**Background**

A public broadcaster films sport and drama with small drones, often indoors and close to people. It wants a guarded multirotor that carries a cinema camera and is flown through a second, forward-looking video camera. Its crews maintain the craft on location. The framework tender covers 100 craft a year.

**Goals**

- Lift a cinema camera of 1.6 kg and hover with it for about four minutes (0.07 h).
- Give total thrust of at least twice the take-off weight.
- Come down under control if one motor stops.
- Keep the blades off walls, door posts and people that the craft brushes from the side.
- Hold the cinema camera level in normal filming flight, which is 6° nose down, and keep rotor vibration from it.
- Let the pilot's camera be set from level to 30° up, with a clear view at least 90° wide.
- Let crews change a propeller or a damaged guard with hand tools, without soldering.

**Constraints**

- Take-off mass with the camera: under 4 kg, the limit of the buyer's operating class.
- Plan size: at most 500 × 480 mm, to fit the transport case.
- Propellers: 7 inch with a 5 mm bore, which crews stock.
- Batteries: the buyer's 22.2 V, 4,000 mAh packs, 44 × 44 × 132 mm, 590 g.
- Cinema camera: 1/4-20 or 3/8-16 thread; 12 V, up to 45 W, through an XT60 lead.
- Pilot's camera: 20 mm wide, with M2 side screws.
- Dry weather only.
- Selling price: about 4,000 euros without battery, cameras and radio.
- The maker is a small drone firm. It has, or buys nearby, turning, printing in several plastics, laser cutting, composite moulding, sheet bending, injection moulding, milling, routing, casting, board assembly and wiring.

---

**What the brief loads onto the frame**

The pieces add up to about 2.27 kg with the battery, and the wires to roughly 0.1 kg. I size with both and the camera: 2.27 + 0.1 + 1.6 = 3.97 kg, or 39 N. Hover takes 9.8 N from each corner. Twice the weight is 78 N in all. For strength I take 20 N from one motor.

**1. Eight rotors on four axes**

- Four single propellers would save about 0.4 kg, but still need 70 N / 4 = 17.5 N each. I expect about 15 N from a 7 inch propeller. A stopped motor would also leave a corner dead.
- Eight propellers side by side need three cages along each edge: 3 × 197 = 591 mm, against 500 allowed.
- Two propellers on each axis, turning opposite ways, fit. The axes stand 240 mm apart across the craft and 220 mm along it, which gives 437 × 417 mm over the cages. Each corner keeps one rotor if the other stops.

I allow 15% loss for the stacked propellers: 8 × 15 × 0.85 = 102 N.

**2. Motors that face each other inside the cage**

The lower motor stands on the bottom ring and the upper one hangs from the top ring, 73 mm above it. The propellers run 25 mm apart. The shaft ends are 8 mm apart, so a 4.5 mm nut and a 7 mm hub can pass between them.

Hover at 1,100 W draws 50 A. Twice the thrust takes about 2.8 times the power, so 140 A, or 17.5 A a motor. At 6.4 N mm per ampere that is 0.11 N m, but at part throttle the windings carry more than the pack gives. The true torque must be worked out from the propeller's speed and held against 0.13 rated and 0.25 peak. The propeller sits on the motor bell, with no gearing. Two 4 × 9 × 4 bearings carry each shaft.

**3. Rings that are both motor arm and bumper**

Each ring is 4 mm thick with three spokes. Suppose the inboard spoke, 7.5 mm wide, carried all 20 N alone: 20 N × 87 mm / 20 mm³ = 87 MPa.

- Phenolic laminate breaks at about 100 MPa and is nine times softer than aluminium.
- Aluminium 7075-T6 yields at about 500 MPa and costs less than carbon. But even with channels 3 mm deep under the rim and the outer spokes, a ring would weigh about 42 g.
- Carbon laminate with its layers in four directions breaks above about 300 MPa. A solid ring weighs about 37 g.

Carbon saves about 40 g on eight rings, and the 4 kg limit needs it. Turned over where the posts go round the other way, one shape serves all eight places.

The rim stands 9.6 mm outside the blade tips. A 2 mm guard rail at mid-height, also carbon, joins the two cages on each side. Posts 5 mm thick clear the tips by about 4 mm.

**4. A light box between the cages**

Deck and floor are 2 mm carbon laminate, 43 mm apart on twelve aluminium posts. They carry the load over a broad width, so laminate is strong enough: 2 × 20 N × 120 mm on 140 mm of width gives 4,800 / 93 = 52 MPa, against 300. In 2 mm aluminium they would add about 100 g and in 3 mm phenolic about 40 g, and the 4 kg limit allows neither. Carbon conducts, so an insulating lacquer covers the sides that face the live boards, and the edges that leads pass.

The walls are nylon. They stop 0.3 mm short of the deck, so the deck clamps on metal posts. O-rings on eight posts hold the walls down. Cooling air enters at the nose and leaves through slots in the tail wall, which dry use permits.

**5. The pack below, its plug behind**

The pack hangs under the floor in two straps. Legs 39 mm high leave it 10 mm above the ground. The rear legs stand beside it with 4 mm to spare.

The plug sits on a bracket behind the tail, below the bottom rings, so a hand can grip it from behind. It is rated 180 A, against 140 A needed. Behind it the supply splits, one pair of leads for each motor layer. There is no main fuse, because a blown one would drop the craft.

**6. A camera plate on gel**

Six silicone bushes float a carrier above the deck. An aluminium sleeve in each sets the squeeze from 3.5 to 3 mm, however hard the screw is tightened. Two nylon risers hold the payload plate 6° nose up, so it is level in filming flight. Plate and risers lift off by four screws, and the cinema camera is screwed on from below at the bench.

**7. The pilot's view between the front cages**

The nose camera sits at y = −130 mm between two 2 mm cheeks. From its lens, at y = −146 mm, the cages leave about 110° clear. A screw in a curved slot stops the tilt at 0 and 30°.

**8. Wiring that lets the lid come off**

One four-channel speed controller serves each layer. The lower one stands on the floor and the upper one hangs under the deck. Three plugs join lid and floor, with slack for a 90 mm lift. Motor leads run along the solid spokes under cable ties.

**Making, at 100 craft a year**

- Rings, guards, deck, floor, carrier and payload plate: routed from carbon sheet, with no tooling. Cheeks and damper caps: routed from phenolic sheet in the same way. The inside corners are rounded for the cutter.
- Posts, spacers and sleeves: turned 6061-T6, anodised.
- Walls, brackets, cradle, risers and legs: PA12, printed from powder. Ten different shapes at 100 to 400 a year would not repay moulds. One nose wall serves both sides, upside down on the left.
- Grip pads: cut from rubber sheet. Power board: etched and assembled.
- Bought: motors, propellers, electronics, antennas, plugs, gel bushes, straps, ties and fasteners.

**Assembly**

1. Stick the grip pads on the floor, thread the straps and build the electronics stack.
2. Fit the nose camera, cheeks, cradle and video unit.
3. Fit motors and propellers to the lower rings. Screw these under the floor with spacers, body posts and legs.
4. Slide the walls on, add the inlet bracket and solder its leads from above. Add the O-rings and satellite bracket.
5. Fit the guards on their posts.
6. Build the lid from deck, upper controller and upper rings. Join the plugs, lower it and close 24 screws.
7. Add the carrier, camera plate, antennas and battery.

For service, a ring comes off by six frame screws and four motor screws. Its tie is cut and the motor stays on its leads. The camera plate comes off first for an upper ring.

**Check against the brief**

- Payload 1.6 kg: at twice its weight the plate sees 31 N × 90 mm / 4 / 40 mm³ = 17 MPa, against 300. Risers and gel are still to be worked out; flight to be tested.
- Hover of four minutes: to be tested. The pack holds 88.8 Wh, so 4.8 minutes at 1,100 W if fully drained. The brief's 0.07 h uses 87% of it. With the usual fifth kept back, 3.9 minutes remain, so for the full 0.07 h hover power must fall to about 1,010 W.
- Thrust twice the weight: to be tested; 102 / 39 = 2.6 expected.
- One motor stopped: to be tested. Its partner must give 9.8 N of about 15 N. Battery, inlet and flight controller remain single.
- Blades off walls and door posts: met, by 9.6 mm. People: missed. Fingers can pass the 35.5 mm openings, and the guard rail doesn't run round the cages' inboard sides. Before release a stiff, removable nylon mesh, too fine for a fingertip, must close the sides of each cage wherever the box's walls don't. How it is fastened has to be worked out and how far it gives toward the blade tips has to be tested, and it costs some mass and thrust. The model doesn't have the mesh yet.
- Camera level at 6° nose down: met by the plate's angle. How far the gel tilts under an off-centre camera is to be tested. Vibration: to be tested. The laminate deck and floor give somewhat.
- Tilt 0 to 30°: met. View of 90°: met, over 100° between the cages at any tilt.
- Guard change without soldering: met. A carbon ring cracks under a hard knock, and must then be replaced.
- Propeller change: with the mesh off, nut and hub come free, but the blades must be worked out between the posts. To be tested. If they catch, a post must come out first.
- Mass under 4 kg: not shown. Pieces, wires and camera make 2.27 + 0.1 + 1.6 = 3.97 kg, without the mesh and the power board's regulators, fuses and sockets. Aluminium rings would add about 40 g, and plates of 3 mm phenolic instead of 2 mm carbon about 300 − 230 = 70 g; either would miss the limit. About 30 g is left for the mesh and those parts, and whether that is enough is open; any excess must come off the printed pieces. Mesh, board and wires must still be weighed, and the 2 mm plates tested.
- Plan size: met, 437 × 417 mm.
- Propellers, pack, camera threads, XT60 outlet, pilot's camera: met, by 5 mm studs with 186 mm inside the posts, straps for 44 × 44 × 132 mm, holes of 6.6 and 9.8 mm, an XT60 in the deck, and M2 screws in cheeks 20 mm apart. Camera supply: to be tested; the power board's regulator is to give 12 V at 5 A, or 60 W against 45.
- Price: not costed, which must be done before release. Parts without tooling serve it. Aluminium rings and phenolic plates would cost less than carbon ones, but the mass limit rules them out.

design.py (build123d, millimetres) builds the pieces and their assembly, and ends with product, the parts list, where each made piece names the folder of its shop programs. Its other words: bodies: what moves as one, the first standing still; joins: how the copies of a body hold; joints: a tree, each at 0 in the pose drawn; holds_by: the pair that keeps a setting, or hand, or load; stops: copies that meet at the end of a range; cables: drawn only; order: each copy with the way it comes from, and how far; show: about six seconds of the product at work; carries: the load of its use; yearly: how many are made in a year; spec: the ratings, loads, sizes and flows of such a product; drives: what moves each axis; tools: tool points with their payload; balances: it walks, flies, swims or balances. Part 1 of 3:

FILE: design.py
from math import atan2, cos, degrees, hypot, radians, sin

from build123d import *


# ---------------------------------------------------------------- rotor axes and levels
AXIS_X, AXIS_Y = 120, 110
LEG_H = 39
RING_T, PLATE_T, THIN_T = 4, 2, 2  # the three sheets: carbon, carbon and phenolic laminate
SPACER_H, CAGE_POST_H = 13, 35.5
LOWER_Z = LEG_H + RING_T  # face of the lower motors
GUARD_Z = LOWER_Z + CAGE_POST_H
UPPER_Z = GUARD_Z + PLATE_T + CAGE_POST_H  # face of the upper motors
FLOOR_Z = LOWER_Z + SPACER_H
BAY_Z = FLOOR_Z + PLATE_T
DECK_Z = UPPER_Z - SPACER_H - PLATE_T
DECK_TOP = DECK_Z + PLATE_T
BAY_H = DECK_Z - BAY_Z
M2_HOLE, M25_HOLE, M3_HOLE = 2.2, 2.7, 3.2
SINK_D = 6.8  # for ISO 10642 M3
INSERT_D, INSERT_DEEP = 4, 6.5  # for M3 x 4 heat-set inserts

# ---------------------------------------------------------------- cages; a ring's +x is its root spoke
CAGE_R, RING_W, GUARD_W = 95.5, 5.8, 5
SPOKE_W, ROOT_SPOKE_W, SPOKE_BLEND = 6.3, 7.5, 5
SPOKE_ANGLES = (120, 240)  # the two outer spokes
PAD_D, PAD_HOLE, MOTOR_PCD = 29, 9, 19
ROOT_ANGLE = 45
POST_ANGLES = (120, 200, 280)
POST_LOBE = 3.6
ROOT_R, ROOT_LOBE = 96, 4.2
STAY_R, STAY_ANGLE, STAY_LOBE = 92.7, 25.6, 4.8  # the two stay screws beside each root
BRACE_W, BRACE_WINDOW = 8, 47
CAGE_POST_D, BODY_POST_D, SPACER_D = 5, 6.35, 6
POST_THREAD, POST_DRILL, TAP_DRILL, POST_EDGE = 9, 11.5, 2.5, 0.2
LEG_D, LEG_FOOT_D = 12.5, 11.5  # the rear pair stands on the tail stays, beside the battery's end
CLAMP_D, CLAMP_WEB, CLAMP_FLANGE_D, CLAMP_FLANGE_T = 5.5, 5, 8, 1.5  # flanged sleeves take the screws' clamp off the nylon
CLAMP_H, CLAMP_SEAT, CLAMP_ROOM = CLAMP_WEB + CLAMP_FLANGE_T, CLAMP_D - 0.08, CLAMP_FLANGE_D + 0.4
TIE_R, TIE_W, TIE_T = 80.5, 2.5, 0.8

# ---------------------------------------------------------------- body
SCALLOP_R = 92
ROOT_X, ROOT_Y = AXIS_X - ROOT_R * cos(radians(ROOT_ANGLE)), AXIS_Y - ROOT_R * sin(radians(ROOT_ANGLE))
SIDE_X, SIDE_STAY_Y = AXIS_X - STAY_R * cos(radians(ROOT_ANGLE + STAY_ANGLE)), AXIS_Y - STAY_R * sin(radians(ROOT_ANGLE + STAY_ANGLE))
END_STAY_X, END_Y = AXIS_X - STAY_R * cos(radians(ROOT_ANGLE - STAY_ANGLE)), AXIS_Y - STAY_R * sin(radians(ROOT_ANGLE - STAY_ANGLE))
SIDE_POST_Y, END_POST_X = 9, 15.5
TONGUE_W, TONGUE_Y = 29, -103.5
SPARE_HOLES = ((9, 80.5), (69, 1.5))
WALL_R, WALL_T, WALL_X, WALL_Y = 96.5, 2, 93, 83
WALL_H = BAY_H - 0.3  # the deck clamps on the posts, never on the nylon
O_RING_BORE, O_RING_CORD, O_RING_GAP = 6, 1.5, 1.2  # one on each wall post, squeezed by a fifth, presses the walls onto the floor
VENT_L, VENT_H, VENT_PITCH, VENTS, VENT_ANGLE = 14, 3.5, 8, 4, 16  # the angle is from the rear root posts
SLEEVE_BORE, SLEEVE_D, CUP_D, CUP_R = 6.9, 9.6, 9.4, 93.5
FORK_L, FORK_T, FORK_PLAY = 9, 1.3, 0.3
NOSE_GAP = 13.6
LEAD_D, LEAD_PITCH, LEAD_ASIDE = 2.3, 2.6, 9  # three phase leads of 18 AWG pass beside the root post
NOTCH_W, NOTCH_H = 8.4, 3.8
SMA_X, SMA_Z, SMA_TILT, SHELF_T, SMA_FLATS, SMA_FLANGE = 99.5, 94, 20, 2.5, 8, 2
RIB_Y, RIB_T, RIB_X = 5.5, 2.6, 103.5
DIPOLE_X, DIPOLE_Y, DIPOLE_Z, BOOT_D, BOOT_H = 107.5, -9, 72, 6, 30
CLIP_H, CLIP_PITCH, CLIP_T, CLIP_GRIP, CLIP_SLIT = 5, 14, 1.5, 0.6, 1.6
PIGTAIL_Z, USB_Z, USB_SIZE, USB_SLOT = 81.5, 72, (12, 4.2, 9.6), 2.8
BUZZER_AT, BUZZER_D, BUZZER_H = (105, 1, 48), 12, 9.5
BRACKET_H, GPS_Y, GPS_W, GPS_Z, GPS_H, GPS_LEAD_X = 5, 96, 18, 98, 4, -6.8
XT60_BODY, XT60_PINS = (8.2, 15.7), 7.2
OUTLET_Y, OUTLET_PITCH, OUTLET_PROUD = 60.5, 20.5, 3.5  # XT60 panel connector
XT60_CONTACT, XT60_SHROUD, XT60_DEEP = 3.5, 0.8, 7.7

# ---------------------------------------------------------------- battery inlet, under the level of the bottom rings
INLET_Y, INLET_Z, INLET_PITCH, INLET_PINS = 108, 28.5, 52, 22  # QS10 panel plug
INLET_BODY, INLET_FLANGE, INLET_SHROUD, INLET_CONTACT, INLET_CUP, PLUG_GRIP = (42, 18), 3, 15, 10, 15, 18
TAIL_FACE, DUCT_W, DUCT_T, DUCT_FRONT, DUCT_TOP, DUCT_R = 85, 39, 2.5, 92, 80, 18
DUCT_SCREW_X, DUCT_SCREW_ZS, DUCT_EAR, DUCT_PLATE_T = 23, (63, 80), 4, 3
LEAD_WINDOW, LEAD_WINDOW_Z = (19, 16), 68.8

# ---------------------------------------------------------------- nose
CAMERA_W, CAMERA_L, CAMERA_Y, CAMERA_Z = 20, 14, -130, 70.5
CAMERA_TILT, TILT_RANGE = 17, (0, 30)
TILT_SCREW_R, TILT_SCREW_ANGLE, WASHER_T = 6, -50, 0.5
CHEEK_FRONT, CHEEK_BROW, CHEEK_REAR, TAB_Y, TAB_L = -138, 76, -72, -92.5, 9
VIDEO_SIZE, VIDEO_Y, CRADLE_BASE, CAMERA_LEAD_D = (14.4, 44, 37.8), -61, 4.8, 2.2
CRADLE_SCREWS = (-75, -52)
CHEEK_SCREW_Y, CHEEK_BLOCK = -95, 8  # the cheeks are screwed to the cradle's toe

# ---------------------------------------------------------------- video aerials
PLUG_Z, PLUG_H = 3.5, 13
AERIAL_BEND, AERIAL_RUN, AERIAL_R, AERIAL_D = 12, 54, 107, 4.6
AERIAL_LEAN, AERIAL_CAP_D, AERIAL_CAP_H, AERIAL_LID_D, AERIAL_LID_H = 45, 15.5, 11, 17, 2.5

# ---------------------------------------------------------------- payload mount
DAMPERS = ((58, 0), (31, 27), (16, -32))
GEL_D, GEL_H, GEL_NECK, GEL_SLEEVE, DAMPER_CAP_D, PRESS_NUT_HOLE = 15, 3, 8, 5.5, 16.5, 4.2  # the sleeve squeezes each gel from 3.5 to GEL_H
CARRIER_Z = DECK_TOP + GEL_H
CARRIER_TOP = CARRIER_Z + PLATE_T
PAYLOAD_Z, PAYLOAD_TILT = 131, 6
TAIL_SCREW, WING_SCREW, NOSE_SCREW = (47.5, 29), (29, -53.5), (-7.5, -63)
DRIVER_HOLE, DRIVER_HOLE_D = (12.3, -75.3), 7.5
# Plate and risers lift off as one, and the cinema camera is screwed to them from below. Four screws then hold them on the carrier:
# two behind the plate, and two that a key reaches through its driver holes, ahead of the camera's body
NOSE_FOOT, TAIL_FOOT, RISER_BOSS, RISER_PEG, RISER_FLOOR, RISER_WAY = (11, -73.2), (37, 45), 9, 3.8, 3, 10.8
RISER_FRONT, RISER_WINDOW_H, JAMB_T, JAMB_L = -76, 14, 1.2, 6
QUARTER_INCH, THREE_EIGHTHS = 6.6, 9.8  # for 1/4-20 and 3/8-16 camera screws

# ---------------------------------------------------------------- bay and battery
STACK_PITCH, BOARD_T = 30.5, 1.6
BOARD_W, BOARD_FRONT, BOARD_REAR, BOARD_CORNER = 74, -26, 55, 4
BOARD_LIFT, NUT_H, GROMMET_H = 3, 4, 6.6
BOARD_Z = BAY_Z + BOARD_LIFT
BOARD_TOP = BOARD_Z + BOARD_T
STACK_Z = BOARD_TOP + NUT_H
BATTERY_PAD, BATTERY_PAD_SIZE, BATTERY_HOLE = (16.5, 45.5), (10, 16), 1.5  # the leads lie flat on these, and are soldered from above
MAIN_LEAD_D, FEED_D, CAMERA_FEED_D = 6.3, 5.5, 2.3  # silicone wire of 8, 10 and 18 AWG
FEED_BEND = 3 * FEED_D
LAYER_AT, LAYER_BODY, LAYER_PINS, LAYER_CONTACT, LAYER_HOLE = (29.5, 39), (12.5, 26), 13, 6.5, 6.8  # the polarised pair between the layers
SOCKET_BASE, SOCKET_SPIGOT, LAYER_PLUG_H, CUP_H = 7, 11, 18, 6
VIDEO_SOCKET, CAMERA_SOCKET, XT30_PINS = (-27.5, -20), (-30, 32), 5
ESC_W, ESC_FEED, PHASE_PADS, FC_W, FC_SOCKET_X = 46, (7, 20.5), (5.5, 10, 14.5), 38, 5.8
CAPACITOR_Y, UPPER_CAPACITOR_X, CAPACITOR_D, CAPACITOR_L, CAPACITOR_LEGS = 39.5, -13.5, 16, 25, 7.5  # one lies behind each speed controller's pads
BOARD_TIE, BOARD_TIE_HOLE = (CAPACITOR_D / 2 + 1, 32), 3.4
RECEIVER_AT, RECEIVER_SIZE = (22, -53), (14, 22, 4)
BATTERY_SIZE, BATTERY_Y = (44, 132, 44), 24
STRAP_YS, STRAP_W, STRAP_T = (-28, 62), 16, 1.2
GRIP_SIZE = (40, 16, 2)

# ---------------------------------------------------------------- motor 2808, from its mounting face
BELL_D, MOTOR_BASE_D, MOTOR_BASE_H, TUBE_D = 34, 27, 4, 11.5
STATOR_D, STATOR_H, STATOR_Z, TEETH, TOOTH_W, POLES = 28, 8, 6.5, 12, 1.8, 14
BELL_Z, BELL_BORE, AIR_GAP, SEAT_Z, STUD_L = 5.5, 31.8, 0.25, 20.5, 12  # facing studs end 8 apart, so that nut and hub pass between them
BEARING_BORE, BEARING_D, BEARING_W, BEARING_ZS = 4, 9, 4, (2, 12.3)  # 684

# ---------------------------------------------------------------- propeller 7 x 4 x 3
HUB_D, HUB_H, PROP_BORE = 13, 7, 5
PROP_NUT_FLATS, PROP_NUT_H, PROP_NUT_FLANGE = 8, 4.5, 11
BLADE = (  # radius, chord, blade angle, thickness, lead of the chord's middle
    (4, 7.5, 34, 2.8, 0), (11, 12, 34, 2.4, 0.3), (20, 18, 31, 2, 0.8), (30, 21, 27, 1.8, 1), (42, 20.5, 21, 1.6, 1),
    (56, 18, 16, 1.3, 0.8), (70, 14.5, 13, 1.1, 0.4), (80, 11.5, 11.5, 0.9, 0), (86, 9, 10.5, 0.7, -0.6), (88.7, 5.5, 10, 0.5, -1.8))

BOTTOM = (Align.CENTER, Align.CENTER, Align.MIN)
TOP = (Align.CENTER, Align.CENTER, Align.MAX)
OUTWARD = (Align.MIN, Align.CENTER)
FLIP = Rot(180, 0, 0)
QUADRANTS = ((-1, -1), (1, -1), (1, 1), (-1, 1))


def polar(radius, angle):
    return radius * cos(radians(angle)), radius * sin(radians(angle))


def pair(*points):
    """Each point on the left and on the right."""
    return [(side * x, y) for x, y in points for side in (-1, 1)]


def four(x, y):
    return [(i * x, j * y) for i, j in QUADRANTS]


def symmetric(*half):
    """A closed outline from its right half, given from front to rear."""
    return [*half, *[(-x, y) for x, y in reversed(half)]]


def corners(sketch, where=lambda x, y: True):
    """The vertices of a sketch at which its outline kinks."""
    ends = [(edge @ t, edge % t) for edge in sketch.edges() for t in (0, 1)]
    found = []
    for vertex in sketch.vertices():
        ways = [way for point, way in ends if (point - Vector(vertex)).length < 1e-4]
        if len(ways) == 2 and abs(ways[0].dot(ways[1])) < 0.9999 and where(vertex.X, vertex.Y):
            found.append(vertex)
    return found


ROTOR_CENTRES = four(AXIS_X, AXIS_Y)
ROOT_POSTS = four(ROOT_X, ROOT_Y)
STAYS = four(SIDE_X, SIDE_STAY_Y) + four(END_STAY_X, END_Y)
WALL_POSTS = four(SIDE_X, SIDE_POST_Y) + four(END_POST_X, END_Y)
STACK_SCREWS = four(STACK_PITCH / 2, STACK_PITCH / 2)
MOTOR_SCREWS = [polar(MOTOR_PCD / 2, 45 + 90 * k) for k in range(4)]
CAMERA_SCREWS = ((0, 0), polar(TILT_SCREW_R, TILT_SCREW_ANGLE))
RING_STAYS = [polar(STAY_R, side * STAY_ANGLE) for side in (-1, 1)]
PAYLOAD_SCREWS = pair(TAIL_SCREW, WING_SCREW) + [NOSE_SCREW]
RISER_SCREWS = pair(NOSE_FOOT, TAIL_FOOT)
LEGS = pair((ROOT_X, -ROOT_Y), (END_STAY_X, END_Y))
DUCT_SCREWS = pair(*[(DUCT_SCREW_X, z) for z in DUCT_SCREW_ZS])
LAYER_CONTACTS = [(LAYER_AT[0], LAYER_AT[1] + j * LAYER_PINS / 2) for j in (-1, 1)]  # plus, minus
PAYLOAD_SEAT = Pos(0, 0, PAYLOAD_Z - CARRIER_TOP) * Rot(-PAYLOAD_TILT, 0, 0) * Pos(0, 0, -PLATE_T)  # the plate's underside, seen from the carrier
BRACKET_Z = DECK_Z - BRACKET_H
SMA_SEAT = Pos(SMA_X, 0, SMA_Z) * Rot(0, SMA_TILT, 0)
REARWARD = Rot(-90, 0, 0)  # turns +z toward the tail


# ================================================================ routed plates
def make_rotor_ring():
    """Turned over, it serves the four places where the posts go round the other way."""
    with BuildPart() as ring:
        with BuildSketch() as plan:
            Circle(CAGE_R + RING_W / 2)
            Circle(CAGE_R - RING_W / 2, mode=Mode.SUBTRACT)
            Circle(PAD_D / 2)
            Rectangle(CAGE_R, ROOT_SPOKE_W, align=OUTWARD)
            with Locations([Rot(0, 0, angle) for angle in SPOKE_ANGLES]):
                Rectangle(CAGE_R, SPOKE_W, align=OUTWARD)
            fillet(corners(plan), SPOKE_BLEND)
            with Locations(RING_STAYS):
                Circle(STAY_LOBE)
            fillet(corners(plan), 9)
            with Locations([polar(CAGE_R, angle) for angle in POST_ANGLES]):
                Circle(POST_LOBE)
            with Locations((ROOT_R, 0)):
                Circle(ROOT_LOBE)
            fillet(corners(plan), 4)
        extrude(amount=RING_T)
        Hole(PAD_HOLE / 2)
        with Locations((ROOT_R, 0), *RING_STAYS, *MOTOR_SCREWS, *[polar(CAGE_R, angle) for angle in POST_ANGLES]):
            Hole(M3_HOLE / 2)
    return ring.part


def make_cage_guard():
    """The middle rail of two cages with the brace between them; its origin lies between the two rotor axes."""
    outer, inner = CAGE_R + GUARD_W / 2, CAGE_R - GUARD_W / 2
    angles = [180 - ROOT_ANGLE + hand * angle for hand in (-1, 1) for angle in POST_ANGLES]
    front = [(x, y - AXIS_Y) for x, y in (polar(CAGE_R, angle) for angle in angles)]
    posts = front + [(x, -y) for x, y in front]
    link_x = polar(CAGE_R, angles[-1])[0]
    axes = [(0, -AXIS_Y), (0, AXIS_Y)]
    with BuildSketch() as window:
        with Locations((link_x + GUARD_W / 2, 0)):
            Rectangle(outer - BRACE_W - link_x - GUARD_W / 2, 2 * BRACE_WINDOW, align=OUTWARD)
        with Locations(axes):
            Circle(outer, mode=Mode.SUBTRACT)
        fillet(corners(window), 7)
    with BuildPart() as guard:
        with BuildSketch() as plan:
            with BuildLine():
                rail = CenterArc(axes[0], outer, 0, angles[2])
                Polyline(rail @ 1, axes[0], (link_x - GUARD_W / 2, -AXIS_Y), (link_x - GUARD_W / 2, 0), (outer, 0), rail @ 0)
            make_face()
            mirror(about=Plane.XZ)
            with Locations(axes):
                Circle(inner, mode=Mode.SUBTRACT)
            with Locations(posts):
                Circle(POST_LOBE)
            add(window.sketch, mode=Mode.SUBTRACT)
            fillet(corners(plan), 3)
        extrude(amount=PLATE_T)
        with Locations(posts):
            Hole(M3_HOLE / 2)
    return guard.part


def body_plan():
    """What deck and floor have in common. Carbon conducts, so insulating lacquer covers their sides toward the live boards and the edges that leads pass."""
    with BuildSketch() as plan:
        Rectangle(2 * SIDE_X, 2 * END_Y)
        with Locations(ROTOR_CENTRES):
            Circle(SCALLOP_R, mode=Mode.SUBTRACT)
        with Locations(pair((SIDE_X, 0))):
            SlotCenterToCenter(2 * SIDE_STAY_Y, 2 * STAY_LOBE, rotation=90)
        with Locations((0, -END_Y), (0, END_Y)):
            SlotCenterToCenter(2 * END_STAY_X, 2 * STAY_LOBE)
        Rectangle(TONGUE_W, -TONGUE_Y, align=(Align.CENTER, Align.MAX))
        fillet(corners(plan), 7)
        with Locations(ROOT_POSTS + STAYS + WALL_POSTS):
            Circle(M3_HOLE / 2, mode=Mode.SUBTRACT)
        with Locations(pair(((CAMERA_W + THIN_T) / 2, TAB_Y))):
            SlotCenterToCenter(TAB_L - 0.9, THIN_T + 0.3, rotation=90, mode=Mode.SUBTRACT)
    return plan.sketch


def make_deck():
    with BuildPart() as deck:
        extrude(body_plan(), amount=PLATE_T)
        with Locations(pair(*DAMPERS)):
            Hole(PRESS_NUT_HOLE / 2)
        with Locations(pair(*SPARE_HOLES) + [(0, OUTLET_Y + side * OUTLET_PITCH / 2) for side in (-1, 1)]):
            Hole(M25_HOLE / 2)
        with Locations([(x, y, PLATE_T) for x, y in STACK_SCREWS]):  # for the upper speed controller
            CounterSinkHole(M3_HOLE / 2, SINK_D / 2, counter_sink_angle=90)
        with BuildSketch():
            with Locations((0, OUTLET_Y)):
                RectangleRounded(XT60_BODY[0] + 0.4, XT60_BODY[1] + 0.4, 1.3)
            with Locations((UPPER_CAPACITOR_X, CAPACITOR_Y)):  # for the upper capacitor's tie
                with GridLocations(CAPACITOR_D + 3, 0, 2, 1):
                    SlotCenterToCenter(TIE_W + 0.5, 3, rotation=90)
        extrude(amount=PLATE_T, mode=Mode.SUBTRACT)
    return deck.part


def make_floor():
    """Its countersunk side, here on top, faces the battery."""
    with BuildPart() as floor:
        extrude(body_plan(), amount=PLATE_T)
        with Locations([(0, y) for y in CRADLE_SCREWS]):
            Hole(M3_HOLE / 2)
        with Locations([(x, y, PLATE_T) for x, y in STACK_SCREWS + WALL_POSTS]):
            CounterSinkHole(M3_HOLE / 2, SINK_D / 2, counter_sink_angle=90)
        with BuildSketch():  # slots for the battery straps
            with Locations(pair(*[(BATTERY_SIZE[0] / 2 + 1.5, y) for y in STRAP_YS])):
                SlotCenterToCenter(STRAP_W + 0.5, 3, rotation=90)
        extrude(amount=PLATE_T, mode=Mode.SUBTRACT)
    return floor.part


def make_nose_cheek():
    """Lies with x along the product's y and y upward, about the camera's pivot."""
    front, rear, tab = CHEEK_FRONT - CAMERA_Y, CHEEK_REAR - CAMERA_Y, TAB_Y - CAMERA_Y
    low, high, brow = BAY_Z - CAMERA_Z, DECK_Z - CAMERA_Z, CHEEK_BROW - CAMERA_Z
    with BuildPart() as cheek:
        with BuildSketch() as plan:
            Polygon((front, low), (rear, low), (rear, high), (TONGUE_Y - CAMERA_Y, high), (front, brow), align=None)
            fillet(corners(plan, lambda x, y: abs(y - brow) < 0.1), 8)
            fillet(corners(plan), 2)
            with Locations((tab, (low + high) / 2)):
                Rectangle(TAB_L, BAY_H + 2 * PLATE_T - 0.4)
            chamfer(corners(plan, lambda x, y: not low - 1 < y < high + 1), 0.8)  # leads the tabs into their slots
            with Locations((rear, high)):
                RectangleRounded(2 * (CHEEK_REAR + END_Y + SLEEVE_D / 2 + 1), 3, 1.4, mode=Mode.SUBTRACT)  # room for the nose post's O-ring
            with Locations((CHEEK_SCREW_Y - CAMERA_Y, low + CHEEK_BLOCK / 2)):
                Circle(M3_HOLE / 2, mode=Mode.SUBTRACT)
            with Locations([(tab + side * (TAB_L / 2 + 1), y) for side in (-1, 1) for y in (low, high)]):
                Circle(1, mode=Mode.SUBTRACT)  # relief at the tabs' roots
            Circle(M2_HOLE / 2, mode=Mode.SUBTRACT)
            with BuildLine(mode=Mode.PRIVATE):
                sweep_of_screw = CenterArc((0, 0), TILT_SCREW_R, TILT_SCREW_ANGLE - TILT_RANGE[1], TILT_RANGE[1] - TILT_RANGE[0])
            SlotArc(sweep_of_screw, M2_HOLE, mode=Mode.SUBTRACT)  # limits the tilt
        extrude(amount=THIN_T)
    return cheek.part


def make_carrier():
    """Floats on the gel bushes; its front corners leave the deck's nose screws free."""
    with BuildPart() as carrier:
        with BuildSketch() as plan:
            Polygon(*symmetric((12, -78), (17.5, -72), (23, -47), (37, -23), (75, -4), (53, 17), (53, 30), (39.5, 53), (30, 48), (19, 30)), align=None)
            fillet(corners(plan, lambda x, y: y < -70), 3)
            fillet(corners(plan, lambda x, y: y < -10), 45)
            fillet(corners(plan, lambda x, y: abs(x) > 70), 10)
            fillet(corners(plan), 5)
            with Locations(pair((26, 2))):
                RectangleRounded(28, 24, 8, mode=Mode.SUBTRACT)  # lightening
        extrude(amount=PLATE_T)
        with Locations((0, 14)):
            Hole(5)
        with Locations(pair(*DAMPERS)):
            Hole(GEL_NECK / 2)
        with Locations(RISER_SCREWS + pair(TAIL_SCREW)):  # for four press nuts and the tail riser's two pegs
            Hole(PRESS_NUT_HOLE / 2)
    return carrier.part


def make_damper_cap():
    with BuildPart() as cap:
        Cylinder(DAMPER_CAP_D / 2, THIN_T, align=BOTTOM)
        Hole(M3_HOLE / 2)
    return cap.part


def make_payload_plate():
    slots = (((29, -38), (29, -18.5)), ((21.7, -72.5), (21.7, -47)), ((37.3, -46), (49.5, -24.5)), ((35.5, -10), (57.5, -10)))
    with BuildSketch() as crown:  # a cable window with three fingers and two cleats
        SlotOverall(26, 10)
        for root, tip in (((-4, 2.5), (-11.3, 11.5)), ((0, 2.5), (0, 11.5)), ((4, 2.5), (11.3, 11.5))):
            SlotCenterPoint((Vector(root) + Vector(tip)) / 2, tip, 3.8)
        with Locations(pair((5.1, 1.4))):
            RectangleRounded(6.4, 3.4, 1, mode=Mode.SUBTRACT)
        with Locations(pair((3, 4))):
            Rectangle(2.2, 6, mode=Mode.SUBTRACT)
        fillet(corners(crown), 1)
    with BuildPart() as plate:
        with BuildSketch() as plan:
            Polygon(*symmetric((18.3, -96.5), (32.5, -65), (61.5, -13), (61.5, 39), (33, 39), (13, 30.5)), align=None)
            fillet(corners(plan, lambda x, y: abs(y + 65) < 1), 60)
            fillet(corners(plan), 5)
            for side in (-1, 1):
                for (x0, y0), (x1, y1) in slots:
                    SlotCenterPoint((side * (x0 + x1) / 2, (y0 + y1) / 2), (side * x1, y1), 3.5, mode=Mode.SUBTRACT)
            with Locations(pair((46.5, 35.7))):
                SlotOverall(24, 2.8, mode=Mode.SUBTRACT)
            with Locations(pair((36, 5.8))):
                add(crown.sketch, mode=Mode.SUBTRACT)
            with Locations((0, 17.5), (0, -15.8)):
                Circle(THREE_EIGHTHS / 2, mode=Mode.SUBTRACT)
            with Locations((0, 20.8), (0, -12.5)):
                Circle(QUARTER_INCH / 2, mode=Mode.SUBTRACT)
        extrude(amount=PLATE_T)
        with Locations(pair((12.3, 26), (12.3, -0.5), (12.3, -28.5)) + [(0, 4.5), (0, -28.5), (0, -45)]):
            Hole(QUARTER_INCH / 2)
        with Locations(pair((39.5, -20.8), DRIVER_HOLE)):
            Hole(DRIVER_HOLE_D / 2)
        with Locations(pair((58, 30), (58, 3.5), (19, -40.3), (15.5, -89)) + [(0, -90.5)]):
            Hole(M25_HOLE / 2)
        with Locations([(x, y, PLATE_T) for x, y in PAYLOAD_SCREWS]):
            CounterSinkHole(M3_HOLE / 2, SINK_D / 2, counter_sink_angle=90)
    return plate.part


# ================================================================ turned pieces
def tapped_post(diameter, length):
    """Tapped M3 at both ends."""
    with BuildPart() as post:
        Cylinder(diameter / 2, length, align=BOTTOM)
        chamfer(post.edges().filter_by(GeomType.CIRCLE), POST_EDGE)
        with Locations(Pos(0, 0, 0), Pos(0, 0, length) * FLIP):
            Cylinder(3 / 2, POST_THREAD, align=BOTTOM, mode=Mode.SUBTRACT)
            Cylinder(TAP_DRILL / 2, POST_DRILL, align=BOTTOM, mode=Mode.SUBTRACT)
            with Locations((0, 0, POST_DRILL)):
                Cone(TAP_DRILL / 2, 0, 0.3 * TAP_DRILL, align=BOTTOM, mode=Mode.SUBTRACT)
    return post.part


def make_cage_post():
    return tapped_post(CAGE_POST_D, CAGE_POST_H)


def make_body_post():
    return tapped_post(BODY_POST_D, BAY_H)


def sleeve(diameter, bore, length, edge=POST_EDGE):
    with BuildPart() as tube:
        Cylinder(diameter / 2, length, align=BOTTOM)
        chamfer(tube.edges().filter_by(GeomType.CIRCLE), edge)
        Hole(bore / 2)
    return tube.part


def make_ring_spacer():
    return sleeve(SPACER_D, M3_HOLE, SPACER_H)


def make_damper_sleeve():
    # The damper's screw clamps on it, so that the gel keeps its squeeze
    return sleeve(GEL_SLEEVE, M3_HOLE, 2 * GEL_H + PLATE_T)


def flanged_sleeve(web):
    """Pressed into nylon of the thickness web: a screw clamps on the sleeve, and its flange keeps the nylon."""
    with BuildPart() as bush:
        Cylinder(CLAMP_FLANGE_D / 2, CLAMP_FLANGE_T, align=BOTTOM)
        Cylinder(CLAMP_D / 2, CLAMP_FLANGE_T + web, align=BOTTOM)
        rims = bush.edges().filter_by(GeomType.CIRCLE).group_by(Axis.Z)
        chamfer(rims[0] + rims[-1], POST_EDGE)
        Hole(M3_HOLE / 2)
    return bush.part


def make_clamp_sleeve():
    # In the legs and the tail riser's feet
    return flanged_sleeve(CLAMP_WEB)


def make_riser_sleeve():
    # Lies low in the nose riser's floor, behind the window's sill
    with BuildPart() as bush:
        add(flanged_sleeve(RISER_FLOOR))
        with Locations(FLIP):
            CounterSinkHole(M3_HOLE / 2, SINK_D / 2, counter_sink_angle=90)
    return bush.part


# ================================================================ printed pieces; the walls stand on z = 0 round the body's centre
def wall_plan(root_room, *share):
    """The part of the body's wall that lies within the outline share; it leaves the diameter root_room free round each root post."""
    with BuildSketch() as room:
        Rectangle(2 * (WALL_X - WALL_T), 2 * (WALL_Y - WALL_T))
        with Locations(ROTOR_CENTRES):
            Circle(WALL_R + WALL_T, mode=Mode.SUBTRACT)
        fillet(corners(room), 3 - WALL_T)
    with BuildSketch() as plan:
        Rectangle(2 * WALL_X, 2 * WALL_Y)
        with Locations(ROTOR_CENTRES):
            Circle(WALL_R, mode=Mode.SUBTRACT)
        fillet(corners(plan), 3)
        add(room.sketch, mode=Mode.SUBTRACT)
        with Locations(WALL_POSTS):
            Circle(SLEEVE_D / 2)
            Circle(SLEEVE_BORE / 2, mode=Mode.SUBTRACT)
        with Locations(ROOT_POSTS):
            Circle(root_room / 2, mode=Mode.SUBTRACT)
        Polygon(*share, align=None, mode=Mode.INTERSECT)
    return plan.sketch


def root_cups():
    """A side wall's two C-shaped sleeves on the root posts, each with a fork that holds the end of the next wall."""
    inner, outer = WALL_R - FORK_PLAY, WALL_R + WALL_T + FORK_PLAY
    with BuildSketch() as cups:
        with Locations((AXIS_X, AXIS_Y)):
            Circle(outer + FORK_T)
            Circle(outer, mode=Mode.SUBTRACT)
            Circle(inner)
            Circle(inner - FORK_T, mode=Mode.SUBTRACT)
        with Locations(Pos(ROOT_X, ROOT_Y) * Rot(0, 0, ROOT_ANGLE)):
            Rectangle(CUP_D, FORK_L, align=(Align.CENTER, Align.MIN), mode=Mode.INTERSECT)
            Circle(CUP_D / 2)
            Circle(SLEEVE_BORE / 2, mode=Mode.SUBTRACT)
        with Locations((AXIS_X, AXIS_Y)):
            Circle(CUP_R, mode=Mode.SUBTRACT)  # room for the blade tips
        mirror(about=Plane.XZ)
    return cups.sketch


def side_wall(side):
    """side: 1 on the right, -1 on the left. Both lie toward +x; the left one is turned half round when it is fitted."""
    split_x = AXIS_X - AXIS_Y
    with BuildSketch(SMA_SEAT) as shelf:
        with Locations((-1.5, 0)):
            RectangleRounded(13, 2 * (RIB_Y + RIB_T), 1)
        with Locations((4, 0)):
            SlotCenterToCenter(8, 6.5, mode=Mode.SUBTRACT)  # for the SMA jack's 1/4-36 barrel
    with BuildSketch(SMA_SEAT * Pos(-1.5, 0, -SHELF_T)) as keys:  # they keep the jack's flange from turning
        Rectangle(11, 2 * RIB_Y + RIB_T)
        Rectangle(11, SMA_FLATS + 0.4, mode=Mode.SUBTRACT)
    top_in, top_out = [(SMA_SEAT * Pos(x, 0, -0.5)).position for x in (-7.2, 4.5)]
    with BuildPart() as wall:
        extrude(wall_plan(SLEEVE_BORE + 1, (split_x, 0), (AXIS_X, -AXIS_Y), (AXIS_X, AXIS_Y)), amount=WALL_H)
        extrude(root_cups(), amount=WALL_H, dir=(0, 0, 1))
        for j in (-1, 1):  # ways for the motor leads, at the bottom and at the top
            with Locations(Pos(ROOT_X, j * ROOT_Y) * Rot(0, 0, j * ROOT_ANGLE)):
                with Locations((0, -j * LEAD_ASIDE, 0), (0, -j * LEAD_ASIDE, BAY_H)):
                    Box(10, NOTCH_W, 2 * NOTCH_H, mode=Mode.SUBTRACT)
        with Locations((0, 0, -BAY_Z)):
            for y in (RIB_Y + RIB_T, -RIB_Y):
                with BuildSketch(Plane.XZ.offset(-y)):
                    Polygon((top_in.X, 0), (RIB_X, 0), (top_out.X, top_out.Z - BAY_Z), (top_in.X, top_in.Z - BAY_Z), align=None)
                extrude(amount=RIB_T)
        extrude(Pos(0, 0, -BAY_Z) * shelf.sketch, amount=-SHELF_T)
        extrude(Pos(0, 0, -BAY_Z) * keys.sketch, amount=-SMA_FLANGE)
        with Locations((SIDE_X, -SIDE_POST_Y, BAY_H), (SIDE_X, SIDE_POST_Y, BAY_H)):
            CounterBoreHole(SLEEVE_BORE / 2, SLEEVE_D / 2 + 0.2, O_RING_GAP)
        with Locations([(DIPOLE_X, side * DIPOLE_Y, DIPOLE_Z - BAY_Z + rise) for rise in (0, CLIP_PITCH)]):
            Cylinder((BOOT_D - CLIP_GRIP) / 2 + CLIP_T, CLIP_H, align=BOTTOM)
            with Locations((RIB_X - DIPOLE_X, -side * (DIPOLE_Y + RIB_Y + RIB_T / 2), 0)):
                Box(5, RIB_T, CLIP_H, align=BOTTOM)
            Cylinder((BOOT_D - CLIP_GRIP) / 2, CLIP_H, align=BOTTOM, mode=Mode.SUBTRACT)
            Box(BOOT_D, CLIP_SLIT, CLIP_H, align=(*OUTWARD, Align.MIN), mode=Mode.SUBTRACT)  # lets the dipole's lead pass
        with Locations(Pos(WALL_X, 0, PIGTAIL_Z - BAY_Z) * Rot(0, 90, 0)):
            Cylinder(3, 2 * WALL_T + 1, mode=Mode.SUBTRACT)  # for the two aerial leads
        with Locations((RIB_X - 3.5, side * -(RIB_Y + RIB_T / 2), PIGTAIL_Z - BAY_Z)):
            Box(9, RIB_T + 0.2, 4, mode=Mode.SUBTRACT)
        with Locations((WALL_X, 0, USB_Z + 0.2 - BAY_Z)):
            if side < 0:  # the USB socket's pocket has a back wall, which bears the push on the plug
                Box(USB_SIZE[0] + 1.5, SLEEVE_D, USB_SIZE[2] + 3, align=(Align.MAX, Align.CENTER, Align.CENTER))
                with Locations(Rot(0, 90, 0)):
                    Cylinder(1.6, 2 * USB_SIZE[0] + 4, mode=Mode.SUBTRACT)
                # The socket's lead has a USB-C plug moulded on, so it is laid in through a slot from the wall's foot
                Box(2 * USB_SIZE[0] + 4, USB_SLOT, BAY_H, align=TOP, mode=Mode.SUBTRACT)
            Box(2 * USB_SIZE[0] - 1, USB_SIZE[1] + 0.4, USB_SIZE[2] + 0.4, mode=Mode.SUBTRACT)  # for the USB socket or the buzzer's lead
        if side > 0:
            x, y, z = BUZZER_AT
            with Locations((x - 3, y, z - BAY_Z)):
                Box(3, 2 * (RIB_Y + RIB_T), BAY_Z - z + 5, align=(Align.MIN, Align.CENTER, Align.MIN))
                with Locations(Rot(0, 90, 0)):
                    Cylinder(BUZZER_D / 2 + 1.5, 7, align=BOTTOM)
                    Hole(2)
                    with Locations((0, 0, 3)):
                        Cylinder(BUZZER_D / 2 + 0.2, BUZZER_H, align=BOTTOM, mode=Mode.SUBTRACT)
    return wall.part


def make_left_wall():
    return side_wall(-1)


def make_right_wall():
    return side_wall(1)


def make_nose_wall():
    """Serves on the left too, upside down."""
    with BuildPart() as wall:
        extrude(wall_plan(CUP_D + 2 * FORK_PLAY, (NOSE_GAP, AXIS_X - AXIS_Y - NOSE_GAP), (NOSE_GAP, -AXIS_Y), (AXIS_X, -AXIS_Y)), amount=WALL_H)
        with Locations((END_POST_X, -END_Y, BAY_H), (END_POST_X, -END_Y, WALL_H - BAY_H)):
            Cylinder(SLEEVE_D / 2 + 0.2, 2 * O_RING_GAP, mode=Mode.SUBTRACT)
    return wall.part


def make_tail_wall():
    with BuildPart() as wall:
        extrude(wall_plan(CUP_D + 2 * FORK_PLAY, (0, AXIS_Y - AXIS_X), (AXIS_X, AXIS_Y), (-AXIS_X, AXIS_Y)), amount=WALL_H)
        with BuildSketch():  # seat for the inlet bracket, with bosses for its inserts
            with Locations((0, TAIL_FACE)):
                Rectangle(2 * (DUCT_SCREW_X + DUCT_EAR), TAIL_FACE - WALL_Y + WALL_T, align=(Align.CENTER, Align.MAX))
            with Locations(pair((DUCT_SCREW_X, TAIL_FACE))):
                Rectangle(2 * DUCT_EAR, INSERT_DEEP + 1.5, align=(Align.CENTER, Align.MAX))
            with Locations(pair((END_POST_X, END_Y))):
                Circle(SLEEVE_BORE / 2, mode=Mode.SUBTRACT)
        extrude(amount=DUCT_SCREW_ZS[1] + DUCT_EAR - BAY_Z)
        with Locations([Pos(x, TAIL_FACE, z - BAY_Z) * REARWARD for x, z in DUCT_SCREWS]):
            Cylinder(INSERT_D / 2, INSERT_DEEP, align=TOP, mode=Mode.SUBTRACT)
        with Locations((0, END_Y, BAY_H)):
            Box(2 * END_POST_X + SLEEVE_D + 0.6, SLEEVE_D + 2, BRACKET_H + O_RING_GAP, align=TOP, mode=Mode.SUBTRACT)
        with BuildSketch(Plane.XZ.offset(-TAIL_FACE)):  # way for the four battery leads
            with Locations((0, LEAD_WINDOW_Z - BAY_Z)):
                RectangleRounded(*LEAD_WINDOW, 3)
        extrude(amount=TAIL_FACE - WALL_Y + WALL_T, mode=Mode.SUBTRACT)
        for i in (-1, 1):  # the air that enters at the nose leaves here
            with BuildSketch(Pos(i * AXIS_X, AXIS_Y, WALL_H / 2) * Rot(0, 0, -90 - i * (ROOT_ANGLE + VENT_ANGLE)) * Plane.YZ.offset(WALL_R).location):
                with GridLocations(VENT_L + 3, VENT_PITCH, 2, VENTS):
                    SlotOverall(VENT_L, VENT_H)
            extrude(amount=2 * WALL_T, both=True, mode=Mode.SUBTRACT)
    return wall.part


def make_inlet_bracket():
    # Ducts the battery leads down between the rear cages, and holds the inlet under the level of their bottom rings
    low, foot, ear_top = INLET_Z - INLET_BODY[1] / 2 - 1, BAY_Z + 1, DUCT_SCREW_ZS[1] + DUCT_EAR
    with BuildPart() as bracket:
        with BuildSketch(Plane.YZ) as side:
            Polygon((DUCT_FRONT, low), (INLET_Y, low), (INLET_Y, DUCT_TOP), (TAIL_FACE, DUCT_TOP), (TAIL_FACE, foot), (DUCT_FRONT, foot - 4), align=None)
            fillet(side.vertices().group_by(Axis.X)[-1].sort_by(Axis.Y)[-1], DUCT_R)
        extrude(amount=DUCT_W / 2, both=True)
        with BuildSketch(Plane.XZ.offset(-TAIL_FACE)):
            with Locations((0, (foot + ear_top) / 2)):
                RectangleRounded(2 * (DUCT_SCREW_X + DUCT_EAR), ear_top - foot, 3)
            with Locations(DUCT_SCREWS):
                Circle(M3_HOLE / 2 + 0.1, mode=Mode.SUBTRACT)
        extrude(amount=-DUCT_PLATE_T)
        with BuildSketch(Plane.XZ.offset(-INLET_Y)):
            with Locations((0, INLET_Z)):
                RectangleRounded(INLET_PITCH + 2 * DUCT_EAR, INLET_BODY[1], 5)
        extrude(amount=INSERT_DEEP + 1.5)
        with BuildSketch(Plane.YZ) as room:
            Polygon((WALL_Y, low + DUCT_T), (INLET_Y - DUCT_T, low + DUCT_T), (INLET_Y - DUCT_T, DUCT_TOP - DUCT_T), (WALL_Y, DUCT_TOP - DUCT_T), align=None)
            fillet(room.vertices().group_by(Axis.X)[-1].sort_by(Axis.Y)[-1], DUCT_R - DUCT_T)
        extrude(amount=DUCT_W / 2 - DUCT_T, both=True, mode=Mode.SUBTRACT)
        with BuildSketch(Plane.XZ.offset(-INLET_Y)):
            with Locations((0, INLET_Z)):
                SlotCenterToCenter(INLET_PINS, INLET_CONTACT + 1.5)
        extrude(amount=DUCT_T, mode=Mode.SUBTRACT)
        with Locations([Pos(x, INLET_Y, z) * REARWARD for x, z in pair((INLET_PITCH / 2, INLET_Z))]):
            Cylinder(INSERT_D / 2, INSERT_DEEP, align=TOP, mode=Mode.SUBTRACT)
    return bracket.part


def make_gps_bracket():
    """Its collars sit on the tail posts, where the O-rings press them against the deck."""
    edge, end = END_Y + STAY_LOBE + 0.4, GPS_Y + GPS_W / 2
    with BuildPart() as bracket:
        with BuildSketch():
            with Locations((0, END_Y)):
                SlotCenterToCenter(2 * END_POST_X, SLEEVE_D)
            with Locations((0, edge - 1)):
                Rectangle(2 * END_POST_X, 2)
        extrude(amount=BRACKET_H)
        with BuildSketch() as arms:
            Polygon(*symmetric((15, edge), (12.5, edge + 9), (12, end)), align=None)
            fillet(corners(arms, lambda x, y: y > end - 1), 1.5)
        extrude(amount=BRACKET_H + 2)
        with Locations((0, GPS_Y, GPS_Z - BRACKET_Z)):
            Box(GPS_W + 0.6, GPS_W + 6, BRACKET_H + 2, align=BOTTOM, mode=Mode.SUBTRACT)
        with Locations((GPS_LEAD_X, END_Y, GPS_Z - BRACKET_Z)):
            Box(5, 2 * SLEEVE_D, BRACKET_H, align=BOTTOM, mode=Mode.SUBTRACT)  # way for the lead
        with Locations(pair((END_POST_X, END_Y))):
            Hole(SLEEVE_BORE / 2)
    return bracket.part


def make_video_cradle():
    # Holds the video unit on edge between the cheeks
    width, length, _ = VIDEO_SIZE
    with BuildPart() as cradle:
        Box(CAMERA_W - 0.6, length + 3.6, CRADLE_BASE + 1.5, align=BOTTOM)
        Box(CAMERA_W - 0.6, length - 12, CRADLE_BASE + 12, align=BOTTOM)
        with Locations((0, 0, CRADLE_BASE)):
            Box(width + 0.6, length + 0.6, 12, align=BOTTOM, mode=Mode.SUBTRACT)
        chamfer(cradle.edges().group_by(Axis.Z)[-1].filter_by(Axis.Y), 0.6)
        with Locations((0, CHEEK_SCREW_Y - CHEEK_BLOCK / 2 - VIDEO_Y, 0)):
            Box(CAMERA_W - 0.6, VIDEO_Y - CHEEK_SCREW_Y, CRADLE_BASE, align=(Align.CENTER, Align.MIN, Align.MIN))
            Box(CAMERA_W, CHEEK_BLOCK, CHEEK_BLOCK, align=(Align.CENTER, Align.MIN, Align.MIN))
        with Locations([Pos(i * CAMERA_W / 2, CHEEK_SCREW_Y - VIDEO_Y, CHEEK_BLOCK / 2) * Rot(0, i * 90, 0) for i in (-1, 1)]):
            Cylinder(INSERT_D / 2, INSERT_DEEP, align=TOP, mode=Mode.SUBTRACT)
        with Locations([(0, y - VIDEO_Y) for y in CRADLE_SCREWS]):
            Hole(INSERT_D / 2)
    return cradle.part

def make_nose_riser():
    """Stands on the carrier and holds the front of the payload plate."""
    jamb = CLAMP_ROOM / 2 + JAMB_T
    with BuildPart() as riser:
        with Locations(pair((NOSE_FOOT[0] + jamb / 2, RISER_FRONT))):  # the window's jambs leave a wall beside the sleeves' flanges
            Box(jamb, JAMB_L, RISER_WINDOW_H, align=(Align.CENTER, Align.MIN, Align.MIN))
        for inset, floor, mode in ((0, 0, Mode.ADD), (2, RISER_FLOOR, Mode.SUBTRACT)):
            for plane, rear, front in ((Plane.XY.offset(floor), 19.5, 14.5), (Plane(PAYLOAD_SEAT), 32, 21)):
                with BuildSketch(plane) as section:
                    Polygon(*symmetric((front - inset, RISER_FRONT + inset), (rear - inset, -48.5 - inset)), align=None)
                    fillet(section.vertices(), 3 - inset)
            loft(ruled=True, mode=mode)
        with Locations([(x, y, 15) for x, y in pair(NOSE_FOOT)]):  # collars round the ways of the two front screws
            Cylinder(RISER_WAY / 2 + 1.4, 20, align=BOTTOM)
        split(bisect_by=Plane(PAYLOAD_SEAT), keep=Keep.BOTTOM)
        with BuildSketch(Plane.XZ.offset(72)):  # front window with its two tabs
            Polygon(*symmetric((12, RISER_FLOOR), (14, RISER_WINDOW_H)), align=None)
            with Locations((0, 1.5), (0, 13)):
                Rectangle(5.5, 6, mode=Mode.SUBTRACT)
        extrude(amount=6, mode=Mode.SUBTRACT)
        with Locations(pair(NOSE_FOOT)):  # seats of the two sleeves
            Cylinder(RISER_BOSS / 2, RISER_FLOOR, align=BOTTOM)
            Hole(CLAMP_SEAT / 2)
            with Locations((0, 0, RISER_FLOOR)):
                Cylinder(CLAMP_ROOM / 2, 12, align=BOTTOM, mode=Mode.SUBTRACT)
            with Locations((0, 0, 14)):
                Cylinder(RISER_WAY / 2, 20, align=BOTTOM, mode=Mode.SUBTRACT)
        with Locations(PAYLOAD_SEAT):
            with Locations(pair(WING_SCREW)):
                Cylinder(RISER_BOSS / 2, INSERT_DEEP + 2, align=TOP)
            with Locations(NOSE_SCREW):
                Cylinder(RISER_BOSS / 2, 26.5, align=TOP)
            with Locations(*pair(WING_SCREW), NOSE_SCREW):
                Cylinder(INSERT_D / 2, INSERT_DEEP, align=TOP, mode=Mode.SUBTRACT)
            with Locations(pair((21.7, -60))):
                Box(5, 40, 2.5, align=TOP, mode=Mode.SUBTRACT)  # room for a strap under the plate
    return riser.part


def make_tail_riser():
    # Two pillars under the plate's rear corners, their feet behind the plate, and a bar that passes behind the camera's screws
    (x, y), (foot_x, foot_y) = TAIL_SCREW, TAIL_FOOT
    reach, way = hypot(foot_x - x, foot_y - y), degrees(atan2(foot_y - y, foot_x - x))
    with BuildPart() as riser:
        with Locations(TAIL_SCREW):
            Cylinder(RISER_BOSS / 2, PAYLOAD_Z - CARRIER_TOP, align=BOTTOM)
            Cylinder(RISER_PEG / 2, PLATE_T - 0.5, align=TOP)
        chamfer(riser.edges().group_by(Axis.Z)[0], 0.6)
        split(bisect_by=Plane(PAYLOAD_SEAT), keep=Keep.BOTTOM)
        with BuildSketch():
            SlotCenterPoint(((x + foot_x) / 2, (y + foot_y) / 2), TAIL_FOOT, RISER_BOSS + 1)
            Polygon((0, 33.5), (17.5, 33.5), (foot_x, foot_y - 2.2), (foot_x, foot_y + 2.2), (16.5, 37.5), (0, 37.5), align=None)
        extrude(amount=CLAMP_WEB)
        with BuildSketch(Pos(x, y) * Rot(0, 0, way) * Plane.XZ.location):
            Polygon((0, 1), (reach - RISER_BOSS / 2, 1), (reach - RISER_BOSS / 2, 8), (RISER_BOSS / 2, 14), (0, 14), align=None)
        extrude(amount=3, both=True)
        with Locations(TAIL_FOOT):
            Hole(CLAMP_SEAT / 2)
        with Locations(PAYLOAD_SEAT * Pos(x, y)):
            Cylinder(INSERT_D / 2, INSERT_DEEP, align=TOP, mode=Mode.SUBTRACT)
        mirror(about=Plane.YZ)
    return riser.part


def make_leg():
    with BuildPart() as leg:
        Cone(LEG_FOOT_D / 2, LEG_D / 2, LEG_H, align=BOTTOM)
        fillet(leg.edges().group_by(Axis.Z)[0], 1)
        chamfer(leg.edges().group_by(Axis.Z)[-1], 0.6)
        Cylinder(CLAMP_ROOM / 2, LEG_H - CLAMP_WEB, align=BOTTOM, mode=Mode.SUBTRACT)
        Hole(CLAMP_SEAT / 2)
    return leg.part


# ================================================================ other made pieces
def make_grip_pad():
    with BuildPart() as pad:
        with BuildSketch():
            RectangleRounded(*GRIP_SIZE[:2], 3)
        extrude(amount=GRIP_SIZE[2])
    return pad.part


def make_power_board():
    with BuildPart() as board:
        with BuildSketch():
            with Locations((0, (BOARD_FRONT + BOARD_REAR) / 2)):
                RectangleRounded(BOARD_W, BOARD_REAR - BOARD_FRONT, BOARD_CORNER)
        extrude(amount=BOARD_T)
        with Locations(STACK_SCREWS):
            Hole(M3_HOLE / 2)
        with Locations(pair(BOARD_TIE)):
            Hole(BOARD_TIE_HOLE / 2)
        with Locations(LAYER_CONTACTS):
            Hole(LAYER_HOLE / 2)
        with Locations(pair(BATTERY_PAD)):
            Hole(BATTERY_HOLE / 2)
    return board.part


# ================================================================ bought: motor and propeller
def make_motor_base():
    with BuildPart() as base:
        Cylinder(MOTOR_BASE_D / 2, MOTOR_BASE_H, align=BOTTOM)
        chamfer(base.edges().group_by(Axis.Z)[-1], 0.6)
        with PolarLocations(MOTOR_BASE_D / 2, 3, 90, 270):
            Cylinder(4.5, 3 * MOTOR_BASE_H, mode=Mode.SUBTRACT)  # air ways between the arms
        Cylinder(TUBE_D / 2, BEARING_ZS[1] + BEARING_W, align=BOTTOM)
        Hole(BEARING_D / 2 - 0.7)
        Cylinder(BEARING_D / 2, BEARING_ZS[0] + BEARING_W, align=BOTTOM, mode=Mode.SUBTRACT)
        with Locations((0, 0, BEARING_ZS[1])):
            Cylinder(BEARING_D / 2, BEARING_W, align=BOTTOM, mode=Mode.SUBTRACT)
        with Locations(MOTOR_SCREWS):
            Hole(3 / 2)
    return base.part


def stator_plan():
    with BuildSketch() as plan:
        Circle(STATOR_D / 2)
        Circle(STATOR_D / 2 - 1.2, mode=Mode.SUBTRACT)
        with PolarLocations(0, TEETH, 180 / TEETH):
            Rectangle(STATOR_D, 1.6, align=OUTWARD, mode=Mode.SUBTRACT)
        with PolarLocations(0, TEETH):
            Rectangle(STATOR_D / 2 - 0.6, TOOTH_W, align=OUTWARD)
        Circle(TUBE_D / 2 + 1.7)
        Circle(TUBE_D / 2, mode=Mode.SUBTRACT)
    return plan.sketch


def make_motor_stator():
    with BuildPart() as stator:
        extrude(Pos(0, 0, STATOR_Z) * stator_plan(), amount=STATOR_H)
    return stator.part


def make_motor_windings():
    middle, inner, outer = STATOR_Z + STATOR_H / 2, TUBE_D / 2 + 2, STATOR_D / 2 - 1.5
    with BuildPart() as coil:
        for x, width, height in ((inner, 3.8, STATOR_H + 2.4), (outer, 5.8, STATOR_H + 3.4)):
            with BuildSketch(Plane.YZ.offset(x)):
                with Locations((0, middle)):
                    RectangleRounded(width, height, 1.7)
        loft(ruled=True)
        with Locations((0, 0, middle)):
            Box(STATOR_D, TOOTH_W, STATOR_H, mode=Mode.SUBTRACT)
    with BuildPart() as windings:
        with PolarLocations(0, TEETH):
            add(coil.part)
        with Locations((0, 0, STATOR_Z - 1.6)):  # the wires that link the coils
            Cylinder(inner + 0.8, 1, align=BOTTOM)
            Cylinder(inner - 0.6, 1, align=BOTTOM, mode=Mode.SUBTRACT)
    return windings.part


def make_bearing_outer():
    """With its balls and shields."""
    with BuildPart() as ring:
        Cylinder(BEARING_D / 2, BEARING_W, align=BOTTOM)
        with Locations((0, 0, 0), (0, 0, BEARING_W)):
            Cylinder(BEARING_D / 2 - 0.7, 0.5, mode=Mode.SUBTRACT)
        Hole(BEARING_BORE / 2 + 0.85)
    return ring.part


def make_bearing_inner():
    return sleeve(BEARING_BORE + 1.6, BEARING_BORE, BEARING_W, 0.1)


def make_motor_bell():
    with BuildPart() as bell:
        with BuildSketch(Plane.XY.offset(BELL_Z)):
            Circle(BELL_D / 2)
            Circle(BELL_BORE / 2, mode=Mode.SUBTRACT)
        extrude(amount=STATOR_Z + STATOR_H - BELL_Z)
    return bell.part


def make_motor_magnets():
    with BuildPart() as magnets:
        with BuildSketch(Plane.XY.offset(BELL_Z + 0.2)):
            Circle(BELL_BORE / 2)
            Circle(STATOR_D / 2 + AIR_GAP, mode=Mode.SUBTRACT)
            with PolarLocations(0, POLES):
                Rectangle(BELL_BORE / 2 - 0.25, 1.3, align=OUTWARD, mode=Mode.SUBTRACT)
        extrude(amount=STATOR_Z + STATOR_H - BELL_Z - 0.2)
    return magnets.part


def make_motor_cap():
    rim, low, hub = BELL_D / 2, STATOR_Z + STATOR_H, BEARING_ZS[1] + BEARING_W + 1
    with BuildSketch() as windows:
        Circle(rim - 1.8)
        Circle(6.8, mode=Mode.SUBTRACT)
        with PolarLocations(0, 10):
            Rectangle(rim, 1.4, align=OUTWARD, mode=Mode.SUBTRACT)
    with BuildPart() as cap:
        with BuildSketch(Plane.XZ):
            Polygon((PROP_BORE / 2, hub), (6, hub), (rim - 1.6, low + 2.2), (rim - 1.6, low), (rim, low), (rim, low + 2.1), (rim - 1, low + 3.3),
                    (6.5, SEAT_Z - 1.2), (6, SEAT_Z), (PROP_BORE / 2, SEAT_Z), align=None)
        revolve(axis=Axis.Z)
        extrude(windows.sketch, amount=SEAT_Z, mode=Mode.SUBTRACT)
    return cap.part


def make_motor_shaft():
    """With the screw that keeps it in its bearings, and the M5 stud."""
    low, high, end = BEARING_ZS[0], BEARING_ZS[1] + BEARING_W, SEAT_Z + STUD_L
    journal, shoulder, stud = BEARING_BORE / 2, BEARING_BORE / 2 + 0.8, PROP_BORE / 2
    with BuildPart() as shaft:
        with BuildSketch(Plane.XZ):
            Polygon((0, low - 1.7), (shoulder - 0.6, low - 1.7), (shoulder, low - 1), (shoulder, low), (journal, low), (journal, high), (shoulder, high),
                    (shoulder, high + 1), (stud, high + 1), (stud, end - 0.5), (stud - 0.5, end), (1, end), (1, end - 4), (0, end - 4), align=None)
        revolve(axis=Axis.Z)
    return shaft.part


def propeller(hand):
    """hand: 1 blows downward when it turns anticlockwise, seen from above."""
    with BuildPart() as blade:
        for radius, chord, angle, thick, lead in BLADE:
            with BuildSketch(Plane.YZ.offset(radius)):
                with BuildLine(Location((hand * lead, HUB_H / 2), hand * angle)):
                    at = lambda along, up: (hand * chord * (0.5 - along), thick * up)
                    Spline(at(0, 0), at(0.08, 0.55), at(0.33, 0.9), at(0.7, 0.55), at(1, -0.1))
                    Spline(at(0, 0), at(0.08, -0.2), at(0.4, -0.1), at(0.75, -0.12), at(1, -0.35))
                    Line(at(1, -0.1), at(1, -0.35))
                make_face()
        loft()
    with BuildPart() as prop:
        Cylinder(HUB_D / 2, HUB_H, align=BOTTOM)
        with PolarLocations(0, 3):
            add(blade.part)
        Hole(PROP_BORE / 2 + 0.03)
    return prop.part


def make_propeller_ccw():
    return propeller(1)


def make_propeller_cw():
    return propeller(-1)


# ================================================================ bought: electronics
def stack_board(width):
    with BuildSketch() as plan:
        RectangleRounded(width, width, 3)
        with Locations(STACK_SCREWS):
            Circle(2, mode=Mode.SUBTRACT)
    return plan.sketch


def make_speed_controller():
    # Four channels on one board
    with BuildPart() as esc:
        extrude(stack_board(ESC_W), amount=BOARD_T)
        with Locations((0, 0, BOARD_T / 2)):
            with GridLocations(6.4, 5.8, 6, 4):
                Box(5.4, 5, BOARD_T + 2)  # transistors on both sides
        with Locations((0, 0, BOARD_T)):
            with Locations([spot for y in PHASE_PADS for spot in four(ESC_W / 2 - 1.8, y)]):
                Box(3.2, 3.4, 0.1, align=BOTTOM)
            with Locations(pair(ESC_FEED)):
                Box(7, 4.6, 0.1, align=BOTTOM)
            with Locations((0, 2.2 - ESC_W / 2)):
                Box(10, 4.4, 2.9, align=BOTTOM)  # keyed harness socket
    return esc.part


def make_flight_controller():
    # Tops the stack
    with BuildPart() as fc:
        extrude(stack_board(FC_W), amount=BOARD_T)
        with Locations((0, 0, BOARD_T)):
            Box(10, 10, 1.4, align=BOTTOM)  # processor
            with Locations((9, 3), (-8, -8), (-8, 8)):
                Box(3, 3, 1, align=BOTTOM)  # gyroscope, barometer and memory
            with Locations((0, 2.2 - FC_W / 2), *pair((FC_SOCKET_X, FC_W / 2 - 2.2))):
                Box(10, 4.4, 2.9, align=BOTTOM)  # keyed sockets
            with Locations((FC_W / 2 - 2.2, -6), (FC_W / 2 - 2.2, 6), (2.2 - FC_W / 2, -7)):
                Box(4.4, 7, 2.9, align=BOTTOM)
            with Locations((3.5 - FC_W / 2, 3)):
                Box(7, 9, 3.2, align=BOTTOM)  # USB-C
    return fc.part


def make_grommet():
    with BuildPart() as grommet:
        Cylinder(3, GROMMET_H, align=BOTTOM)
        chamfer(grommet.edges().filter_by(GeomType.CIRCLE), 0.6)
        with Locations((0, 0, GROMMET_H / 2)):
            Cylinder(3, BOARD_T, mode=Mode.SUBTRACT)
            Cylinder(2, BOARD_T)
        Hole(3.05 / 2)
    return grommet.part


def make_capacitor():
    with BuildPart() as can:
        Cylinder(CAPACITOR_D / 2, CAPACITOR_L)
        fillet(can.edges().filter_by(GeomType.CIRCLE), 0.8)
    return can.part


def make_receiver():
    width, length, height = RECEIVER_SIZE
    with BuildPart() as receiver:
        Box(width, length, height, align=BOTTOM)
        fillet(receiver.edges().filter_by(Axis.Y), 1)  # in its shrink sleeve
    return receiver.part


def make_dipole():
    with BuildPart() as dipole:
        Cylinder(BOOT_D / 2, BOOT_H, align=BOTTOM)
        chamfer(dipole.edges().filter_by(GeomType.CIRCLE), 1.2)
        with Locations((0, 0, -30)):
            Cylinder(0.9, 115, align=BOTTOM)
        with Locations((0, 0, 80)):
            Cylinder(1.4, 6, align=BOTTOM)
    return dipole.part


def make_video_unit():
    width, length, height = VIDEO_SIZE
    with BuildPart() as unit:
        Box(width, length, height, align=BOTTOM)
        fillet(unit.edges().filter_by(Axis.Y), 1.2)
        with Locations([(x, 0, 4 + 3 * k) for x in (-width / 2, width / 2) for k in range(11)]):
            Box(1.6, length, 1.2, mode=Mode.SUBTRACT)  # cooling grooves
        with Locations((0, -length / 2, 4)):
            with GridLocations(2.8, 0, 4, 1):
                Box(1, 2, 8, mode=Mode.SUBTRACT)
    return unit.part


def make_video_plug():
    with BuildPart() as plug:
        Box(6, 3, 7, align=(Align.CENTER, Align.MAX, Align.CENTER))
        chamfer(plug.edges().group_by(Axis.Y)[0], 0.6)
        with Locations(Rot(90, 0, 0)):
            Hole(CAMERA_LEAD_D / 2)
    return plug.part


def make_camera_body():
    """Looks toward -y from its pivot."""
    with BuildPart() as body:
        Box(CAMERA_W, CAMERA_L, CAMERA_W)
        fillet(body.edges().filter_by(Axis.Y), 2)
        chamfer(body.edges().group_by(Axis.Y)[0], 0.6)
        with Locations([Pos(side * CAMERA_W / 2, *spot) * Rot(0, side * 90, 0) for side in (-1, 1) for spot in CAMERA_SCREWS]):
            Cylinder(2 / 2, 4, align=TOP, mode=Mode.SUBTRACT)
    return body.part
